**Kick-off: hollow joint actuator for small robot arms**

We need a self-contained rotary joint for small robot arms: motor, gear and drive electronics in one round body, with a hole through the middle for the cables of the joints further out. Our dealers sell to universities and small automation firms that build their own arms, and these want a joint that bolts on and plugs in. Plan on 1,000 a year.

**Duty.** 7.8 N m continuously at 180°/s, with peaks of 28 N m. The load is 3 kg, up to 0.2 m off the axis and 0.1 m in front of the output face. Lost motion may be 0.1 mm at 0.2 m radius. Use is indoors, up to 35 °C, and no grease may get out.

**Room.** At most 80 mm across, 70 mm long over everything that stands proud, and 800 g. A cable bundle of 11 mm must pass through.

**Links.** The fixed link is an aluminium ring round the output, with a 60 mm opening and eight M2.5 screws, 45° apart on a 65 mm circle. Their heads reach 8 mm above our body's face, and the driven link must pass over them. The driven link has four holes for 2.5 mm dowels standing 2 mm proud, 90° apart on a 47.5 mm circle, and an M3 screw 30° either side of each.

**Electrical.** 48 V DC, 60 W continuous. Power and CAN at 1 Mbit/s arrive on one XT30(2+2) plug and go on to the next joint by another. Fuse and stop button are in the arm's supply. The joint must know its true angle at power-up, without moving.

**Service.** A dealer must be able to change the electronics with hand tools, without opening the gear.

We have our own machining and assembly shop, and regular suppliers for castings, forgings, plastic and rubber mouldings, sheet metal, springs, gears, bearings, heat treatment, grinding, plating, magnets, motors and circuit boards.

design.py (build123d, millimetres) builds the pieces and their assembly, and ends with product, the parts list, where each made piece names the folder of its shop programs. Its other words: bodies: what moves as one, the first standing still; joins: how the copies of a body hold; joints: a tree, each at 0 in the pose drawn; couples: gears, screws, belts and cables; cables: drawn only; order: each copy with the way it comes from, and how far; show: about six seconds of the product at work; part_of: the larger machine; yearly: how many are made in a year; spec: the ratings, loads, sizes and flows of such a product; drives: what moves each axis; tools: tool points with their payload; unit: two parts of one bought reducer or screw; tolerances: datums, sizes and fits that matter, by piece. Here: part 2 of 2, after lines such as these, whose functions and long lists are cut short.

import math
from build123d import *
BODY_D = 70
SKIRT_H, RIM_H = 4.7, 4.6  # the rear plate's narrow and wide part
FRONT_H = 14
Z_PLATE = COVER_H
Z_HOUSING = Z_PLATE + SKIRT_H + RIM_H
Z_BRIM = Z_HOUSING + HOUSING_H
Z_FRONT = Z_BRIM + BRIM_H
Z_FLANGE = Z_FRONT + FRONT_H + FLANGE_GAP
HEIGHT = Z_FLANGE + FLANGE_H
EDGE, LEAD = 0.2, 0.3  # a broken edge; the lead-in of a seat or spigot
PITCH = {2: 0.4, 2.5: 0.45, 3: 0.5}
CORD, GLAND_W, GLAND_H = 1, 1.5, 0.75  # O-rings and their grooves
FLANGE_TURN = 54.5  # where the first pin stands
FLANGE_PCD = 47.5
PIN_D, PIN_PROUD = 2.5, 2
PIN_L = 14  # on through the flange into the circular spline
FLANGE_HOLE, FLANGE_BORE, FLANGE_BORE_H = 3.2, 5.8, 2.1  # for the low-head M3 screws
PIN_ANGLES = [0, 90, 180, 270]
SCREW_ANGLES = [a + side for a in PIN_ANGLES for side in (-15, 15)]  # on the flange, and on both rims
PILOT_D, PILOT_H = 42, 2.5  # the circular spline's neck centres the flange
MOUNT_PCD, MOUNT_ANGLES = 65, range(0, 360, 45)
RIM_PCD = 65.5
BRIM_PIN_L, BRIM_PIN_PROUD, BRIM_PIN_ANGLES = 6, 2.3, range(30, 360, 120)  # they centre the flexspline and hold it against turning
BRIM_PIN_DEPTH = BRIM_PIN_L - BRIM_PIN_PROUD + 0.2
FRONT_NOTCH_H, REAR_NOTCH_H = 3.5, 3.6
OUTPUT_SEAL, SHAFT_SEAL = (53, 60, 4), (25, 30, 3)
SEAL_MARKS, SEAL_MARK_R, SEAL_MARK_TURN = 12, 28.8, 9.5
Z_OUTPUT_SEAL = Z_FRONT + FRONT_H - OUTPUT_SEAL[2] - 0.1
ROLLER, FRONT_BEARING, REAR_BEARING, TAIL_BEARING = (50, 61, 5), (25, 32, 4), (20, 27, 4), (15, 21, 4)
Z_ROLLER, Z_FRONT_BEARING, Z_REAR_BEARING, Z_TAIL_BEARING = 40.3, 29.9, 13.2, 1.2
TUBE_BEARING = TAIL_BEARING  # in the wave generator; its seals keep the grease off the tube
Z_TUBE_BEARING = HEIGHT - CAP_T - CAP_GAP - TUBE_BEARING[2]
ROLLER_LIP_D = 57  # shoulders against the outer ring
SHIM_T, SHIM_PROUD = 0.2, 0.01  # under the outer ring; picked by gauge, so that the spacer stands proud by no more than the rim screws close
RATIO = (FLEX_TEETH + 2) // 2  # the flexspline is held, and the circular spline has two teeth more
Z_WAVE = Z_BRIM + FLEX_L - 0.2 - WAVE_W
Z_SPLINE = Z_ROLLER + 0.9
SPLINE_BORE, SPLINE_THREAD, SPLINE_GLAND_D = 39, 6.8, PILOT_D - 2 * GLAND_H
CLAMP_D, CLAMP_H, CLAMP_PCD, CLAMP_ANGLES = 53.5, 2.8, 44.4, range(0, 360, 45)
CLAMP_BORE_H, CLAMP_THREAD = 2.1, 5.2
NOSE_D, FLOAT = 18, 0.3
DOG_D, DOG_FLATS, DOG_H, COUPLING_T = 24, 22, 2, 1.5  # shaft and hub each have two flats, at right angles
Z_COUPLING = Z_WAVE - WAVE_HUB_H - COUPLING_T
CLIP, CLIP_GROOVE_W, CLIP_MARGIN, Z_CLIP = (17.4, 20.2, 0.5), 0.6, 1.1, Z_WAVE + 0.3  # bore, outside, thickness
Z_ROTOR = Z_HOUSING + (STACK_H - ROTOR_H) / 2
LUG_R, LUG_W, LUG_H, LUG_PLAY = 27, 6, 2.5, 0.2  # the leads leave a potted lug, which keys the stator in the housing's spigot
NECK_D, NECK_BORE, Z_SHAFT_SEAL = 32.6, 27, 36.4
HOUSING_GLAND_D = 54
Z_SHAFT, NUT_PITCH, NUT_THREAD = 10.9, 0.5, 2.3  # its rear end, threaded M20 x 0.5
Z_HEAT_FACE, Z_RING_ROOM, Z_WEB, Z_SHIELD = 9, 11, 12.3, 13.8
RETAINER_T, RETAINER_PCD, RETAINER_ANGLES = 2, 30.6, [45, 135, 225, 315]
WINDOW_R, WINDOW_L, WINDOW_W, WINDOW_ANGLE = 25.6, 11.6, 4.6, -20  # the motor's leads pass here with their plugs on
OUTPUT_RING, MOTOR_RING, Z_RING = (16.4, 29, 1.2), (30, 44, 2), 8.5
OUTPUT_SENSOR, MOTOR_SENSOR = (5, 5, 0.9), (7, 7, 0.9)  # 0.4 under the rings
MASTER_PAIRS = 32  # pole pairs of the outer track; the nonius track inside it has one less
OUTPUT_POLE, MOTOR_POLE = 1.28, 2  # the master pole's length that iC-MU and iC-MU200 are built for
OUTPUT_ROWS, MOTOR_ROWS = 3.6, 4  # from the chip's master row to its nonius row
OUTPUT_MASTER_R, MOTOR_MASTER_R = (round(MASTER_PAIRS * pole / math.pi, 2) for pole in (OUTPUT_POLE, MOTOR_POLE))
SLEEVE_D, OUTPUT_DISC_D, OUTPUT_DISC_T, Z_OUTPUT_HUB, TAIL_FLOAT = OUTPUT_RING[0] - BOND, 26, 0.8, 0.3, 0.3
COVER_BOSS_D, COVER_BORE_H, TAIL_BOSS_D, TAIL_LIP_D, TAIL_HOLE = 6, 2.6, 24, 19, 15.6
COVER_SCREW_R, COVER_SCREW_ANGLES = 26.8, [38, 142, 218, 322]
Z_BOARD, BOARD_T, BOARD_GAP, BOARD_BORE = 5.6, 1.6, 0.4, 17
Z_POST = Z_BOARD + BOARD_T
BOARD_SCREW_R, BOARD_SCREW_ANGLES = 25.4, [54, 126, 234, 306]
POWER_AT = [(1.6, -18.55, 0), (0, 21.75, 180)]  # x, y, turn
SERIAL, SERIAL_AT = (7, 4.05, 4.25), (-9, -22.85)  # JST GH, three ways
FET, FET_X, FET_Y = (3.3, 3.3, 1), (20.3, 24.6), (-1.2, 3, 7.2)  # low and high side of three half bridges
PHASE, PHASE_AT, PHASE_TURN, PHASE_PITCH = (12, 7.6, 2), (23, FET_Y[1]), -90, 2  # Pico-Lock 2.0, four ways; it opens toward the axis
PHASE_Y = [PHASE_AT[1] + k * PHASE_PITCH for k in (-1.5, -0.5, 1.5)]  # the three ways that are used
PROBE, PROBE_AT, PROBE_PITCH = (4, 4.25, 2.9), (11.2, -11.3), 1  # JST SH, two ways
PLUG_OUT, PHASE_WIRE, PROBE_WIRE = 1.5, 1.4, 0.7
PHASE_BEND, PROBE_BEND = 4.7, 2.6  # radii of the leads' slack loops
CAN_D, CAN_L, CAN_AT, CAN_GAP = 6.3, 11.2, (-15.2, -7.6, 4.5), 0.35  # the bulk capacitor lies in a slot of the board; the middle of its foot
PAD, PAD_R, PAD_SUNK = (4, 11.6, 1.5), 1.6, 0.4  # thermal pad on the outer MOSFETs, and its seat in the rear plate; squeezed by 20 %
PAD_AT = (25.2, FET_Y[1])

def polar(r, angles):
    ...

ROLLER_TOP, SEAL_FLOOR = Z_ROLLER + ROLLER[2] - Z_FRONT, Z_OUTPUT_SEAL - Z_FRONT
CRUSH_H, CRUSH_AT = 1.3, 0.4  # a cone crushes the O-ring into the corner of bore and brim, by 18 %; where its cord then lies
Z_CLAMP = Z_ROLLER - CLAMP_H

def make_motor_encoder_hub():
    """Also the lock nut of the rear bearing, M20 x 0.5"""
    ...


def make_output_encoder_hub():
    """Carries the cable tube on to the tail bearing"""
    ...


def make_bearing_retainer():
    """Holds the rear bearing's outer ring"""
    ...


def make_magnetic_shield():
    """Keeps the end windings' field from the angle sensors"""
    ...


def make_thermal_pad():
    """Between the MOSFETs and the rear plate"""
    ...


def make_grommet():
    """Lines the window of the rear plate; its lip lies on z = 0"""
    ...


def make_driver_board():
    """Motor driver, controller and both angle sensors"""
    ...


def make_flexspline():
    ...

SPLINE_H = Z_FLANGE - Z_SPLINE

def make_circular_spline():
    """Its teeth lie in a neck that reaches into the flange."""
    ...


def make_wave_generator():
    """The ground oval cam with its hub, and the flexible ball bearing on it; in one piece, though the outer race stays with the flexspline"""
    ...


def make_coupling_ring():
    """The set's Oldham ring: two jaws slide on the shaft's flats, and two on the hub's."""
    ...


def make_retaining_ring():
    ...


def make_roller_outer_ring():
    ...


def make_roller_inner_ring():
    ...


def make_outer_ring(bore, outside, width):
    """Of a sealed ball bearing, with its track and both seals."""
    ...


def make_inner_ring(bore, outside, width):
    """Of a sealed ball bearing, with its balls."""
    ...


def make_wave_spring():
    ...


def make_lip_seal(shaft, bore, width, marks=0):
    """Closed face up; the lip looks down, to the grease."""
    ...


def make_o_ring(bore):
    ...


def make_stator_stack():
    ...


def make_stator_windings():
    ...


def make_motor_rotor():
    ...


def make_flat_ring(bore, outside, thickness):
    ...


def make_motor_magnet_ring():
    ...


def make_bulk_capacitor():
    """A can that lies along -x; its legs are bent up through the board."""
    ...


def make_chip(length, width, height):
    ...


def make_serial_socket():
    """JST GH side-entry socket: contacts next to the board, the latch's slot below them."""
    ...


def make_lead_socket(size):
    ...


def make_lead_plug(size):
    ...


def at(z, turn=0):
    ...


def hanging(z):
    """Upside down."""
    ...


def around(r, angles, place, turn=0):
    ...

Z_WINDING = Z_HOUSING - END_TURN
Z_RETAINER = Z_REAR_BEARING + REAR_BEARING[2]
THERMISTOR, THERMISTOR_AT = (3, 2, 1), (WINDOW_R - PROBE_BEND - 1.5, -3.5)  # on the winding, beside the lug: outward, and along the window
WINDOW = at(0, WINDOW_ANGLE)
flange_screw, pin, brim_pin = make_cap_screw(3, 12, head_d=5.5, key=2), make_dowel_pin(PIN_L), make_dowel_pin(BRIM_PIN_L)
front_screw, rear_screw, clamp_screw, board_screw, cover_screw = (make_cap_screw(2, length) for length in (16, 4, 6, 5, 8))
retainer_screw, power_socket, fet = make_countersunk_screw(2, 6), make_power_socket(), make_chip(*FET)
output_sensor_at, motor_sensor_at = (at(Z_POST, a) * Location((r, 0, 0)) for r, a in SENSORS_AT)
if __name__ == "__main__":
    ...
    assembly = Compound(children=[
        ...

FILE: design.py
        at(Z_RETAINER) * make_bearing_retainer(),  # Bearing retainer-1
        at(Z_SHIELD) * make_magnetic_shield(),  # Magnetic shield-1
        at(Z_SHAFT) * make_motor_encoder_hub(),  # Motor encoder hub-1
        at(Z_OUTPUT_HUB) * make_output_encoder_hub(),  # Output encoder hub-1
        at(Z_BOARD) * make_driver_board(),  # Driver board-1
        Location((*PAD_AT, Z_HEAT_FACE + PAD_SUNK - PAD[2])) * make_thermal_pad(),  # Thermal pad-1
        at(Z_BRIM) * make_flexspline(),  # Flexspline-1
        at(Z_SPLINE, FLANGE_TURN) * make_circular_spline(),  # Circular spline-1
        at(Z_WAVE) * make_wave_generator(),  # Wave generator-1
        at(Z_COUPLING) * make_coupling_ring(),  # Coupling ring-1
        at(Z_CLIP) * make_retaining_ring(),  # Retaining ring-1
        at(Z_HOUSING) * make_stator_stack(),  # Stator stack-1
        at(Z_HOUSING) * make_stator_windings(),  # Stator windings-1
        at(Z_ROTOR) * make_motor_rotor(),  # Motor rotor-1
        WINDOW * Location((*THERMISTOR_AT, Z_WINDING - THERMISTOR[2])) * make_chip(*THERMISTOR),  # Thermistor-1
        at(Z_ROLLER) * make_roller_outer_ring(),  # Output bearing outer ring-1
        at(Z_ROLLER) * make_roller_inner_ring(),  # Output bearing inner ring-1
        at(Z_ROLLER - SHIM_T) * make_flat_ring(ROLLER_LIP_D, ROLLER[1] - EDGE, SHIM_T),  # Bearing shim-1
        at(Z_FRONT_BEARING) * make_outer_ring(*FRONT_BEARING),  # Front bearing outer ring-1
        at(Z_FRONT_BEARING) * make_inner_ring(*FRONT_BEARING),  # Front bearing inner ring-1
        at(Z_REAR_BEARING) * make_outer_ring(*REAR_BEARING),  # Rear bearing outer ring-1
        at(Z_REAR_BEARING) * make_inner_ring(*REAR_BEARING),  # Rear bearing inner ring-1
        at(Z_TAIL_BEARING) * make_outer_ring(*TAIL_BEARING),  # Tail bearing outer ring-1
        at(Z_TAIL_BEARING) * make_inner_ring(*TAIL_BEARING),  # Tail bearing inner ring-1
        at(Z_TUBE_BEARING) * make_outer_ring(*TUBE_BEARING),  # Tube bearing outer ring-1
        at(Z_TUBE_BEARING) * make_inner_ring(*TUBE_BEARING),  # Tube bearing inner ring-1
        at(Z_FRONT_BEARING + FRONT_BEARING[2]) * make_wave_spring(),  # Wave spring-1
        at(Z_OUTPUT_SEAL) * make_lip_seal(*OUTPUT_SEAL, SEAL_MARKS),  # Output seal-1
        hanging(Z_SHAFT_SEAL + SHAFT_SEAL[2]) * make_lip_seal(*SHAFT_SEAL),  # Shaft seal-1
        at(Z_COUPLING + COUPLING_T + GLAND_W / 2) * make_o_ring(NOSE_D),  # Shaft O-ring-1
        at(Z_FLANGE + PILOT_H + GLAND_W / 2) * make_o_ring(SPLINE_GLAND_D),  # Flange O-ring-1
        at(Z_FRONT + CRUSH_AT) * make_o_ring(ROLLER[1] - 2 * CORD),  # Front O-ring-1
        at(Z_BRIM - GLAND_H / 2) * make_o_ring(HOUSING_GLAND_D + 1),  # Housing O-ring-1
        at(Z_RING) * make_motor_magnet_ring(),  # Motor magnet ring-1
        at(Z_RING) * make_flat_ring(*OUTPUT_RING),  # Output magnet ring-1
        WINDOW * Location((WINDOW_R, 0, Z_SHIELD)) * make_grommet(),  # Grommet-1
        *[Location((x, y, Z_BOARD), (0, 0, turn)) * power_socket for x, y, turn in POWER_AT],  # Power socket
        Location((*SERIAL_AT, Z_BOARD)) * make_serial_socket(),  # Serial socket-1
        Location((*PHASE_AT, Z_BOARD), (0, 0, PHASE_TURN)) * make_lead_socket(PHASE),  # Phase socket-1
        Location((*PHASE_AT, Z_BOARD), (0, 0, PHASE_TURN)) * make_lead_plug(PHASE),  # Phase plug-1
        Location((*PROBE_AT, Z_BOARD)) * make_lead_socket(PROBE),  # Thermistor socket-1
        Location((*PROBE_AT, Z_BOARD)) * make_lead_plug(PROBE),  # Thermistor plug-1
        *[Location((x, y, Z_POST)) * fet for y in FET_Y for x in FET_X],  # MOSFET
        output_sensor_at * make_chip(*OUTPUT_SENSOR),  # Angle sensor-1
        motor_sensor_at * make_chip(*MOTOR_SENSOR),  # Motor angle sensor-1
        Location(CAN_AT) * make_bulk_capacitor(),  # Bulk capacitor-1
        *[place * pin for place in around(FLANGE_PCD / 2, PIN_ANGLES, at(HEIGHT + PIN_PROUD - PIN_L), FLANGE_TURN)],  # Dowel pin
        *[place * brim_pin for place in around(RIM_PCD / 2, BRIM_PIN_ANGLES, at(Z_FRONT - BRIM_PIN_PROUD))],  # Brim pin
        *[place * flange_screw for place in around(FLANGE_PCD / 2, SCREW_ANGLES, at(HEIGHT - FLANGE_BORE_H), FLANGE_TURN)],  # Flange screw
        *[place * front_screw for place in around(RIM_PCD / 2, SCREW_ANGLES, at(Z_FRONT + FRONT_H - FRONT_NOTCH_H))],  # Front rim screw
        *[place * rear_screw for place in around(RIM_PCD / 2, SCREW_ANGLES, hanging(Z_PLATE + SKIRT_H + REAR_NOTCH_H))],  # Rear rim screw
        *[place * clamp_screw for place in around(CLAMP_PCD / 2, CLAMP_ANGLES, hanging(Z_CLAMP + CLAMP_BORE_H), FLANGE_TURN)],  # Clamp screw
        *[place * retainer_screw for place in around(RETAINER_PCD / 2, RETAINER_ANGLES, at(Z_RETAINER + RETAINER_T))],  # Retainer screw
        *[place * board_screw for place in around(BOARD_SCREW_R, BOARD_SCREW_ANGLES, hanging(Z_BOARD))],  # Board screw
        *[place * cover_screw for place in around(COVER_SCREW_R, COVER_SCREW_ANGLES, hanging(COVER_BORE_H))],  # Cover screw
    ])


def copies(name, count):
    return [f"{name}-{k + 1}" for k in range(count)]


def rings(name):
    return [f"{name} bearing outer ring-1", f"{name} bearing inner ring-1"]


def thread(d, start, end, male=False, pitch=None):
    return {"male": male, "d": d, "pitch": pitch or PITCH[d], "from": list(start), "to": list(end)}


def bought(name, material, finish, grams, **more):
    return {"bought": name, "material": material, "finish": finish, "grams": grams, **more}


def screw(name):
    return {"bought": name, "finish": "blackened steel"}


def magnet_ring(size, pole, master_r, rows, grams):
    bore, outside, thickness = size
    name = (f"nonius encoder ring magnet, bore {bore} x {outside} x {thickness}, master track of {MASTER_PAIRS} pole pairs centred on radius {master_r:.2f} "
            f"(poles {pole} long), nonius track of {MASTER_PAIRS - 1} centred on radius {master_r - rows:.2f}")
    return bought(name, "bonded ferrite on steel", "dark grey plastic", grams)


def lead(d, finish, *points):
    return {"d": d, "finish": finish, "through": [["housing", list(point), list(way)] for point, way in points]}


def in_window(r, along, z):
    return tuple((WINDOW * Location((r, along, z))).position)


def phase_lead(k, colour):
    """From its plug round a slack loop, in which the three lie one under another, then up through the board's slot and the grommet to the lug."""
    back, y, z, bend = PHASE_AT[0] - PHASE[1] / 2 - PLUG_OUT, PHASE_Y[k], Z_BOARD - PHASE[2] / 2, PHASE_BEND
    x_up, y_up, z_end = in_window(WINDOW_R, (k - 1) * (PHASE_WIRE + 0.1), Z_HOUSING - LUG_H)
    low, slope, straight = z - k * (PHASE_WIRE - 0.1), 0.15 * k, y - y_up - 2 * bend
    return lead(PHASE_WIRE, f"{colour} plastic", ((back, y, z), (-1, 0, 0)), ((back - bend, y - bend, low + slope * straight / 2), (0, -1, -slope)),
                ((back - bend, y_up + bend, low), (0, -1, 0)), ((back, y_up, low), (1, 0, 0)), ((x_up - bend, y_up, low), (1, 0, 0)),
                ((x_up, y_up, low + bend), (0, 0, 1)), ((x_up, y_up, z_end), (0, 0, 1)))


def probe_lead(side):
    """From its plug round a slack loop, then up through the same slot and grommet, and inward to the thermistor."""
    x, back, z, bend = PROBE_AT[0] + side * PROBE_PITCH / 2, PROBE_AT[1] - PROBE[1] / 2 - PLUG_OUT, Z_BOARD - PROBE[2] / 2, PROBE_BEND
    along, low, loop = THERMISTOR_AT[1] + side * (PROBE_WIRE + 0.1) / 2, z + side * PROBE_WIRE / 2, bend - side * 0.2
    x_up, y_up, z_end = in_window(WINDOW_R, along, Z_WINDING - THERMISTOR[2] / 2)
    return lead(PROBE_WIRE, "white plastic", ((x, back, z), (0, -1, 0)), ((x + loop, back - loop, low), (1, 0, 0)), ((x_up - bend, y_up, low), (1, 0, 0)),
                ((x_up, y_up, low + bend), (0, 0, 1)), ((x_up, y_up, z_end - bend), (0, 0, 1)), (in_window(WINDOW_R - bend, along, z_end), in_window(-1, 0, 0)))


def above(*names, travel=70):
    return {"put": list(names), "from": [0, 0, 1], "travel": travel}


def below(*names, travel=70):
    return {"put": list(names), "from": [0, 0, -1], "travel": travel}


GEAR = "strain wave reducer, hat component set 14, 23.5 long, with Oldham coupling, 100 to 1, 7.8 N m"
MOTOR = "frameless torque motor 50 x 8, bore 26, 48 V, 0.25 N m"
ROLLER_NAME = "crossed roller bearing 50 x 61 x 5, 2.4 kN"
BALL_NAME = "sealed ball bearing {} C3, {} x {} x {}"
SEAL_NAME = "rotary shaft seal {} x {} x {}, {}"
BLACK = "black anodised"
AXIS = {"type": "hinge", "on": "housing", "at": [0, 0, Z_ROLLER + ROLLER[2] / 2], "axis": [0, 0, 1]}

product = {
    "name": "Hollow-shaft strain wave joint actuator, 70 mm",
    "yearly": 1000,
    "part_of": "robot arm",
    "pieces": {
        "Motor housing": {"folder": "motor_housing", "material": "aluminium 6061-T6", "finish": BLACK},
        "Front housing": {"folder": "front_housing", "material": "aluminium 6061-T6", "finish": BLACK},
        "Rear plate": {"folder": "rear_plate", "material": "aluminium 6061-T6", "finish": BLACK},
        "Rear cover": {"folder": "rear_cover", "material": "aluminium 6061-T6", "finish": BLACK},
        "Output flange": {"folder": "output_flange", "material": "aluminium 7075-T6", "finish": "aluminium"},
        "Rotor shaft": {"folder": "rotor_shaft", "material": "alloy steel 42CrMo4", "finish": "blackened steel",
                        "threads": [thread(REAR_BEARING[0], (0, 0, 0), (0, 0, NUT_THREAD), True, NUT_PITCH)]},
        "Bearing spacer": {"folder": "bearing_spacer", "material": "aluminium 7075-T6", "finish": "aluminium"},
        "Bearing clamp": {"folder": "bearing_clamp", "material": "aluminium 7075-T6", "finish": "aluminium"},
        "Bearing retainer": {"folder": "bearing_retainer", "material": "aluminium 6061-T6", "finish": "aluminium"},
        "Magnetic shield": {"folder": "magnetic_shield", "material": "galvanised steel DX51D", "finish": "zinc steel"},
        "Motor encoder hub": {"folder": "motor_encoder_hub", "material": "aluminium 6061-T6", "finish": "aluminium",
                              "threads": [thread(REAR_BEARING[0], (0, 0, 0), (0, 0, NUT_THREAD), False, NUT_PITCH)]},
        "Output encoder hub": {"folder": "output_encoder_hub", "material": "aluminium 6061-T6", "finish": "aluminium"},
        "Driver board": {"folder": "driver_board", "material": "FR4", "finish": "green"},
        "Thermal pad": {"folder": "thermal_pad", "material": "silicone", "finish": "light blue rubber"},  # a ceramic-filled grade, 3 W/m K
        "Grommet": {"folder": "grommet", "material": "silicone", "finish": "black rubber"},
        # The gear maker cuts brim, circular spline and the wave generator's hub to this joint's drawing.
        # The slim seals, the shims, the wave spring and both magnet rings are ordered to size.
        "Flexspline": bought(GEAR, "alloy steel", "bright steel", 41),
        "Circular spline": bought(GEAR, "alloy steel", "blackened steel", 97, threads=[
            *[thread(3, (x, y, SPLINE_H), (x, y, SPLINE_H - SPLINE_THREAD)) for x, y in polar(FLANGE_PCD / 2, SCREW_ANGLES)],
            *[thread(2, (x, y, 0), (x, y, CLAMP_THREAD)) for x, y in polar(CLAMP_PCD / 2, CLAMP_ANGLES)]]),
        "Wave generator": bought(GEAR, "bearing steel", "bright steel", 29),
        "Coupling ring": bought(GEAR, "bronze", "bronze", 4.7),
        "Retaining ring": bought("flat wire retaining ring without ears, for shaft 18, groove 17.4 x 0.6", "spring steel", "bright steel", 0.3, flexible=True),
        "Stator stack": bought(MOTOR, "laminated silicon steel", "steel", 39.6),
        "Stator windings": bought(MOTOR, "copper, potted", "copper", 42),
        "Motor rotor": bought(MOTOR, "steel ring with neodymium magnets", "nickel", 24),
        "Thermistor": bought("NTC thermistor 10 kilohm, with leads", "epoxy", "black plastic", 0.02),
        "Output bearing outer ring": bought(ROLLER_NAME, "bearing steel", "ground steel", 15),
        "Output bearing inner ring": bought(ROLLER_NAME, "bearing steel", "ground steel", 17),
        "Bearing shim": bought("shim ring 57 x 60.8, graded from 0.1 to 0.35 in steps of 0.01", "spring steel", "bright steel", 0.5),
        "Front bearing outer ring": bought(BALL_NAME.format(6705, *FRONT_BEARING), "bearing steel", "ground steel", 3.6),
        "Front bearing inner ring": bought(BALL_NAME.format(6705, *FRONT_BEARING), "bearing steel", "ground steel", 3.4),
        "Rear bearing outer ring": bought(BALL_NAME.format(6704, *REAR_BEARING), "bearing steel", "ground steel", 3),
        "Rear bearing inner ring": bought(BALL_NAME.format(6704, *REAR_BEARING), "bearing steel", "ground steel", 2.8),
        "Tail bearing outer ring": bought(BALL_NAME.format(6702, *TAIL_BEARING), "bearing steel", "ground steel", 1.9),
        "Tail bearing inner ring": bought(BALL_NAME.format(6702, *TAIL_BEARING), "bearing steel", "ground steel", 1.7),
        "Tube bearing outer ring": bought(BALL_NAME.format(6702, *TUBE_BEARING), "bearing steel", "ground steel", 1.9),
        "Tube bearing inner ring": bought(BALL_NAME.format(6702, *TUBE_BEARING), "bearing steel", "ground steel", 1.7),
        "Wave spring": bought("wave spring washer for bearing 6705, 31.6 x 29 x 0.3, four waves, free height 1.5, 20 N", "spring steel", "bright steel", 0.3, flexible=True),
        "Output seal": bought(SEAL_NAME.format(*OUTPUT_SEAL, "nbr"), "rubber NBR", "black rubber", 4),
        "Shaft seal": bought(SEAL_NAME.format(*SHAFT_SEAL, "fkm"), "rubber FKM", "brown rubber", 1),  # its lip runs at 4 m/s
        "Shaft O-ring": {"bought": "ORING 18x1", "material": "rubber NBR"},
        "Flange O-ring": {"bought": "ORING 40.5x1", "material": "rubber NBR"},
        "Front O-ring": {"bought": "ORING 59x1", "material": "rubber NBR"},
        "Housing O-ring": {"bought": "ORING 55x1", "material": "rubber NBR"},
        "Motor magnet ring": magnet_ring(MOTOR_RING, MOTOR_POLE, MOTOR_MASTER_R, MOTOR_ROWS, 9),
        "Output magnet ring": magnet_ring(OUTPUT_RING, OUTPUT_POLE, OUTPUT_MASTER_R, OUTPUT_ROWS, 2.8),
        "Power socket": bought("XT30(2+2) angled board socket, 15 A, with two CAN contacts", "nylon", "black plastic", 1.6),
        "Serial socket": bought("JST GH board socket SM03B-GHS-TB, 3 ways", "nylon", "#e4dcc0 plastic", 0.2),
        "Phase socket": bought("Molex Pico-Lock 2.0 board socket 205338-0004, 6 A", "nylon", "black plastic", 0.3),
        "Phase plug": bought("Molex Pico-Lock 2.0 plug, 4 ways, 6 A", "nylon", "black plastic", 0.2),
        "Thermistor socket": bought("JST SH board socket SM02B-SRSS-TB, 2 ways", "nylon", "#e4dcc0 plastic", 0.1),
        "Thermistor plug": bought("JST SH plug, 2 ways", "nylon", "white plastic", 0.05),
        "MOSFET": bought("MOSFET CSD19537Q3, 100 V, 13 milliohm", "epoxy", "black plastic", 0.03),
        "Angle sensor": bought("off-axis absolute magnetic encoder chip iC-MU, 18 bit, 5 V", "epoxy", "black plastic", 0.06),
        "Motor angle sensor": bought("off-axis absolute magnetic encoder chip iC-MU200, 18 bit, 5 V", "epoxy", "black plastic", 0.12),
        "Bulk capacitor": bought("polymer hybrid electrolytic capacitor 47 uF 63 V, 6.3 x 11.2, 0.05 ohm, 1.5 A ripple, 105 C", "aluminium", "dark blue plastic", 0.6),
        "Dowel pin": {"bought": f"ISO2338 {PIN_D}x{PIN_L}", "finish": "bright steel"},
        "Brim pin": {"bought": f"ISO2338 {PIN_D}x{BRIM_PIN_L}", "finish": "bright steel"},
        "Flange screw": bought("low head socket screw DIN 7984 M3 x 12", "alloy steel", "blackened steel", 0.9, threads=[thread(3, (0, 0, 0), (0, 0, -12), True)]),
        "Front rim screw": screw("ISO4762 M2x16"),
        "Rear rim screw": screw("ISO4762 M2x4"),
        "Clamp screw": screw("ISO4762 M2x6"),
        "Retainer screw": {"bought": "ISO10642 M2x6", "finish": "stainless steel"},
        "Board screw": screw("ISO4762 M2x5"),
        "Cover screw": screw("ISO4762 M2x8"),
    },
    # The brim's pins are placed from the bearing seat, and the gear maker holds the brim's slots as closely
    "tolerances": {"Front housing": {"datums": [[MOUNT_PCD / 2, 0, 0], [0, 0, ROLLER_TOP / 2]],
                                     "features": [{"at": [x, y, BRIM_PIN_DEPTH / 2], "position": 0.02} for x, y in polar(RIM_PCD / 2, BRIM_PIN_ANGLES)]}},
    "bodies": {
        "housing": ["Motor housing-1"],
        "output": ["Output flange-1", "Circular spline-1", "Bearing clamp-1", "Output bearing inner ring-1", "Flange O-ring-1", "Output encoder hub-1",
                   "Output magnet ring-1", "Tail bearing inner ring-1", "Tube bearing inner ring-1",
                   *copies("Dowel pin", 4), *copies("Flange screw", 8), *copies("Clamp screw", 8)],
        "rotor": ["Rotor shaft-1", "Motor rotor-1", "Wave generator-1", "Coupling ring-1", "Retaining ring-1", "Shaft O-ring-1",
                  "Front bearing inner ring-1", "Rear bearing inner ring-1", "Tube bearing outer ring-1", "Motor encoder hub-1", "Motor magnet ring-1"],
    },
    # Every screw, and the motor encoder hub on its thread, goes in with medium threadlocker, for which there is no join
    "joins": [
        ["Stator stack-1", "Motor housing-1", "glue"], ["Thermistor-1", "Stator windings-1", "glue"], ["Motor rotor-1", "Rotor shaft-1", "glue"],
        ["Magnetic shield-1", "Rear plate-1", "glue"],
        ["Output encoder hub-1", "Output flange-1", "glue"],  # a weak retaining compound, so that the hub pulls off when the gear is serviced
        ["Front bearing inner ring-1", "Rotor shaft-1", "glue"], ["Tube bearing inner ring-1", "Output flange-1", "glue"],  # a press fit would take up these thin bearings' play
        ["Motor magnet ring-1", "Motor encoder hub-1", "glue"], ["Output magnet ring-1", "Output encoder hub-1", "glue"],
        ["Retaining ring-1", "Rotor shaft-1", "snap"], ["Tail bearing outer ring-1", "Rear cover-1", "press"],
        ["Output seal-1", "Front housing-1", "press"], ["Shaft seal-1", "Motor housing-1", "press"], ["Grommet-1", "Rear plate-1", "press"],
        ["Phase plug-1", "Phase socket-1", "press"],  # it is held by its own latch
        ["Thermistor plug-1", "Thermistor socket-1", "press"],
        *[[pin, "Output flange-1", "press"] for pin in copies("Dowel pin", 4)],
        *[[pin, "Front housing-1", "press"] for pin in copies("Brim pin", 3)],
        *[[part, "Driver board-1", "solder"] for part in (*copies("Power socket", 2), "Serial socket-1", "Phase socket-1", "Thermistor socket-1",
                                                          *copies("MOSFET", 6), "Angle sensor-1", "Motor angle sensor-1", "Bulk capacitor-1")],
    ],
    "joints": [{"name": "output", "moves": "output", **AXIS}, {"name": "rotor", "moves": "rotor", **AXIS}],
    "couples": [{"follows": "rotor", "drive": "output", "ratio": RATIO, "between": ["Wave generator-1", "Circular spline-1"], "unit": True}],

    # The gear sets both torques. At 65 and 75 % efficiency, with 0.02 N m for the seals, they take 0.14 and 0.39 N m of the motor's 0.25 and 0.7.
    # 30 rpm is 3030 at the rotor, of its 5000. Rated torque at that speed leaves 25 W of heat, which needs the body bolted to a metal link.
    "drives": [{"joint": "output", "by": ["Stator stack-1", "Motor rotor-1"], "rated": 7.8, "peak": 28, "speed": 180, "brake": False}],
    "tools": [{"on": "Output flange-1", "at": [0, 0, HEIGHT], "payload_kg": 3}],  # in use it hangs on a link, up to 0.2 m off the axis (5.9 N m)
    # 48 V, 1.2 A rated and 4 A peak: from the robot's supply through either XT30(2+2) socket (15 A); the other feeds the next joint.
    #   That supply has the fuse, the stop button, a 220 uF capacitor and the sink for braking energy. The joint has no brake and no fan.
    #   On the board, the bulk capacitor damps the ringing of a live plug, and a diode clamps what is left.
    #   If the supply opens while the joint brakes, the controller shorts the windings at 52 V.
    # 5 V, 0.25 A: from the board's 100 V step-down converter, for both angle sensors and the 3.3 V regulator.
    # 3.3 V, 0.12 A: from that regulator, for controller, CAN transceiver and status lamp.
    # Motor, 2.2 A rated and 5.6 A peak: gate driver and six MOSFETs, phase socket (6 A), three AWG 20 leads.
    # Winding thermistor: two leads, thermistor socket, an analogue input of the controller.
    # Both encoders: sensors on the board itself, in one SPI chain. CAN, 1 Mbit/s: both XT30(2+2) sockets. Set-up: the serial socket.
    "cables": [*[phase_lead(k, colour) for k, colour in enumerate(("red", "yellow", "blue"))], *[probe_lead(side) for side in (-1, 1)]],
    "order": [
        {"put": ["Motor housing-1"]},
        above("Shaft seal-1"),
        below("Stator stack-1", "Stator windings-1"),  # its lug into the spigot's keyway; motor and thermistor come with their plugs on
        below("Thermistor-1"),
        below("Wave spring-1"),
        {"group": "rotor", "steps": [{"put": ["Rotor shaft-1"]}, below("Motor rotor-1"), above(*rings("Front"))]},
        below("@rotor"),
        {"group": "rear plate", "steps": [{"put": ["Rear plate-1"]}, above("Magnetic shield-1"), above("Grommet-1"),
                                          above(*rings("Rear")), above("Bearing retainer-1"), above(*copies("Retainer screw", 4))]},
        below("@rear plate"),  # both plugs are passed through the grommet first
        below(*copies("Rear rim screw", 8)),
        {"group": "motor encoder", "steps": [{"put": ["Motor encoder hub-1"]}, below("Motor magnet ring-1")]},
        below("@motor encoder"),
        above("Housing O-ring-1"),
        {"group": "gear", "steps": [{"put": ["Front housing-1"]}, below(*copies("Brim pin", 3)), below(*rings("Output")), above("Circular spline-1"),
                                    below("Bearing clamp-1"), below(*copies("Clamp screw", 8)),
                                    above("Output seal-1"),
                                    below("Bearing shim-1"),  # the outer ring's depth in the housing is gauged, and the shim picked to suit
                                    below("Bearing spacer-1"), below("Front O-ring-1"), below("Flexspline-1")]},
        above("@gear"),
        above(*copies("Front rim screw", 8)),
        above("Coupling ring-1"),
        above("Shaft O-ring-1"),  # greased
        above("Wave generator-1"),  # into the greased flexspline's toothed end, until its flats drop between the jaws
        above("Retaining ring-1"),
        above("Flange O-ring-1"),
        {"group": "flange", "steps": [{"put": ["Output flange-1"]}, above(*copies("Dowel pin", 4)), below(*rings("Tube"))]},
        above("@flange"),
        above(*copies("Flange screw", 8)),
        {"group": "output encoder", "steps": [{"put": ["Output encoder hub-1"]}, below("Output magnet ring-1")]},
        below("@output encoder"),
        below("Thermal pad-1"),
        {"group": "board", "steps": [{"put": ["Driver board-1"]}, above(*copies("MOSFET", 6), "Angle sensor-1", "Motor angle sensor-1"),
                                     below("Serial socket-1", "Phase socket-1", "Thermistor socket-1"), below(*copies("Power socket", 2), "Bulk capacitor-1")]},
        below("@board"),
        below(*copies("Board screw", 4)),
        {"put": ["Phase plug-1"], "path": [[-6, 0, 0], [0, 0, -20]]},
        {"put": ["Thermistor plug-1"], "path": [[0, -3.5, 0], [0, 0, -15]]},
        {"group": "cover", "steps": [{"put": ["Rear cover-1"]}, above(*rings("Tail"))]},
        below("@cover"),
        below(*copies("Cover screw", 4)),
    ],
    "show": [{"move": {"output": 90}, "seconds": 1.2}, {"move": {"output": -180}, "seconds": 2.4}, {"move": {"output": 180}, "seconds": 2.4, "steady": True}],
    "spec": {
        "size": [BODY_D, BODY_D, HEIGHT + PIN_PROUD],
        "grams": 650,
        "volts": 48, "watts": 60,
        "mates": [["Output flange-1", f"PCD {FLANGE_PCD}"], ["Front housing-1", f"PCD {MOUNT_PCD}"]],
        "loads": [{"joint": "output", "newton_metres": 28}],
    },
}
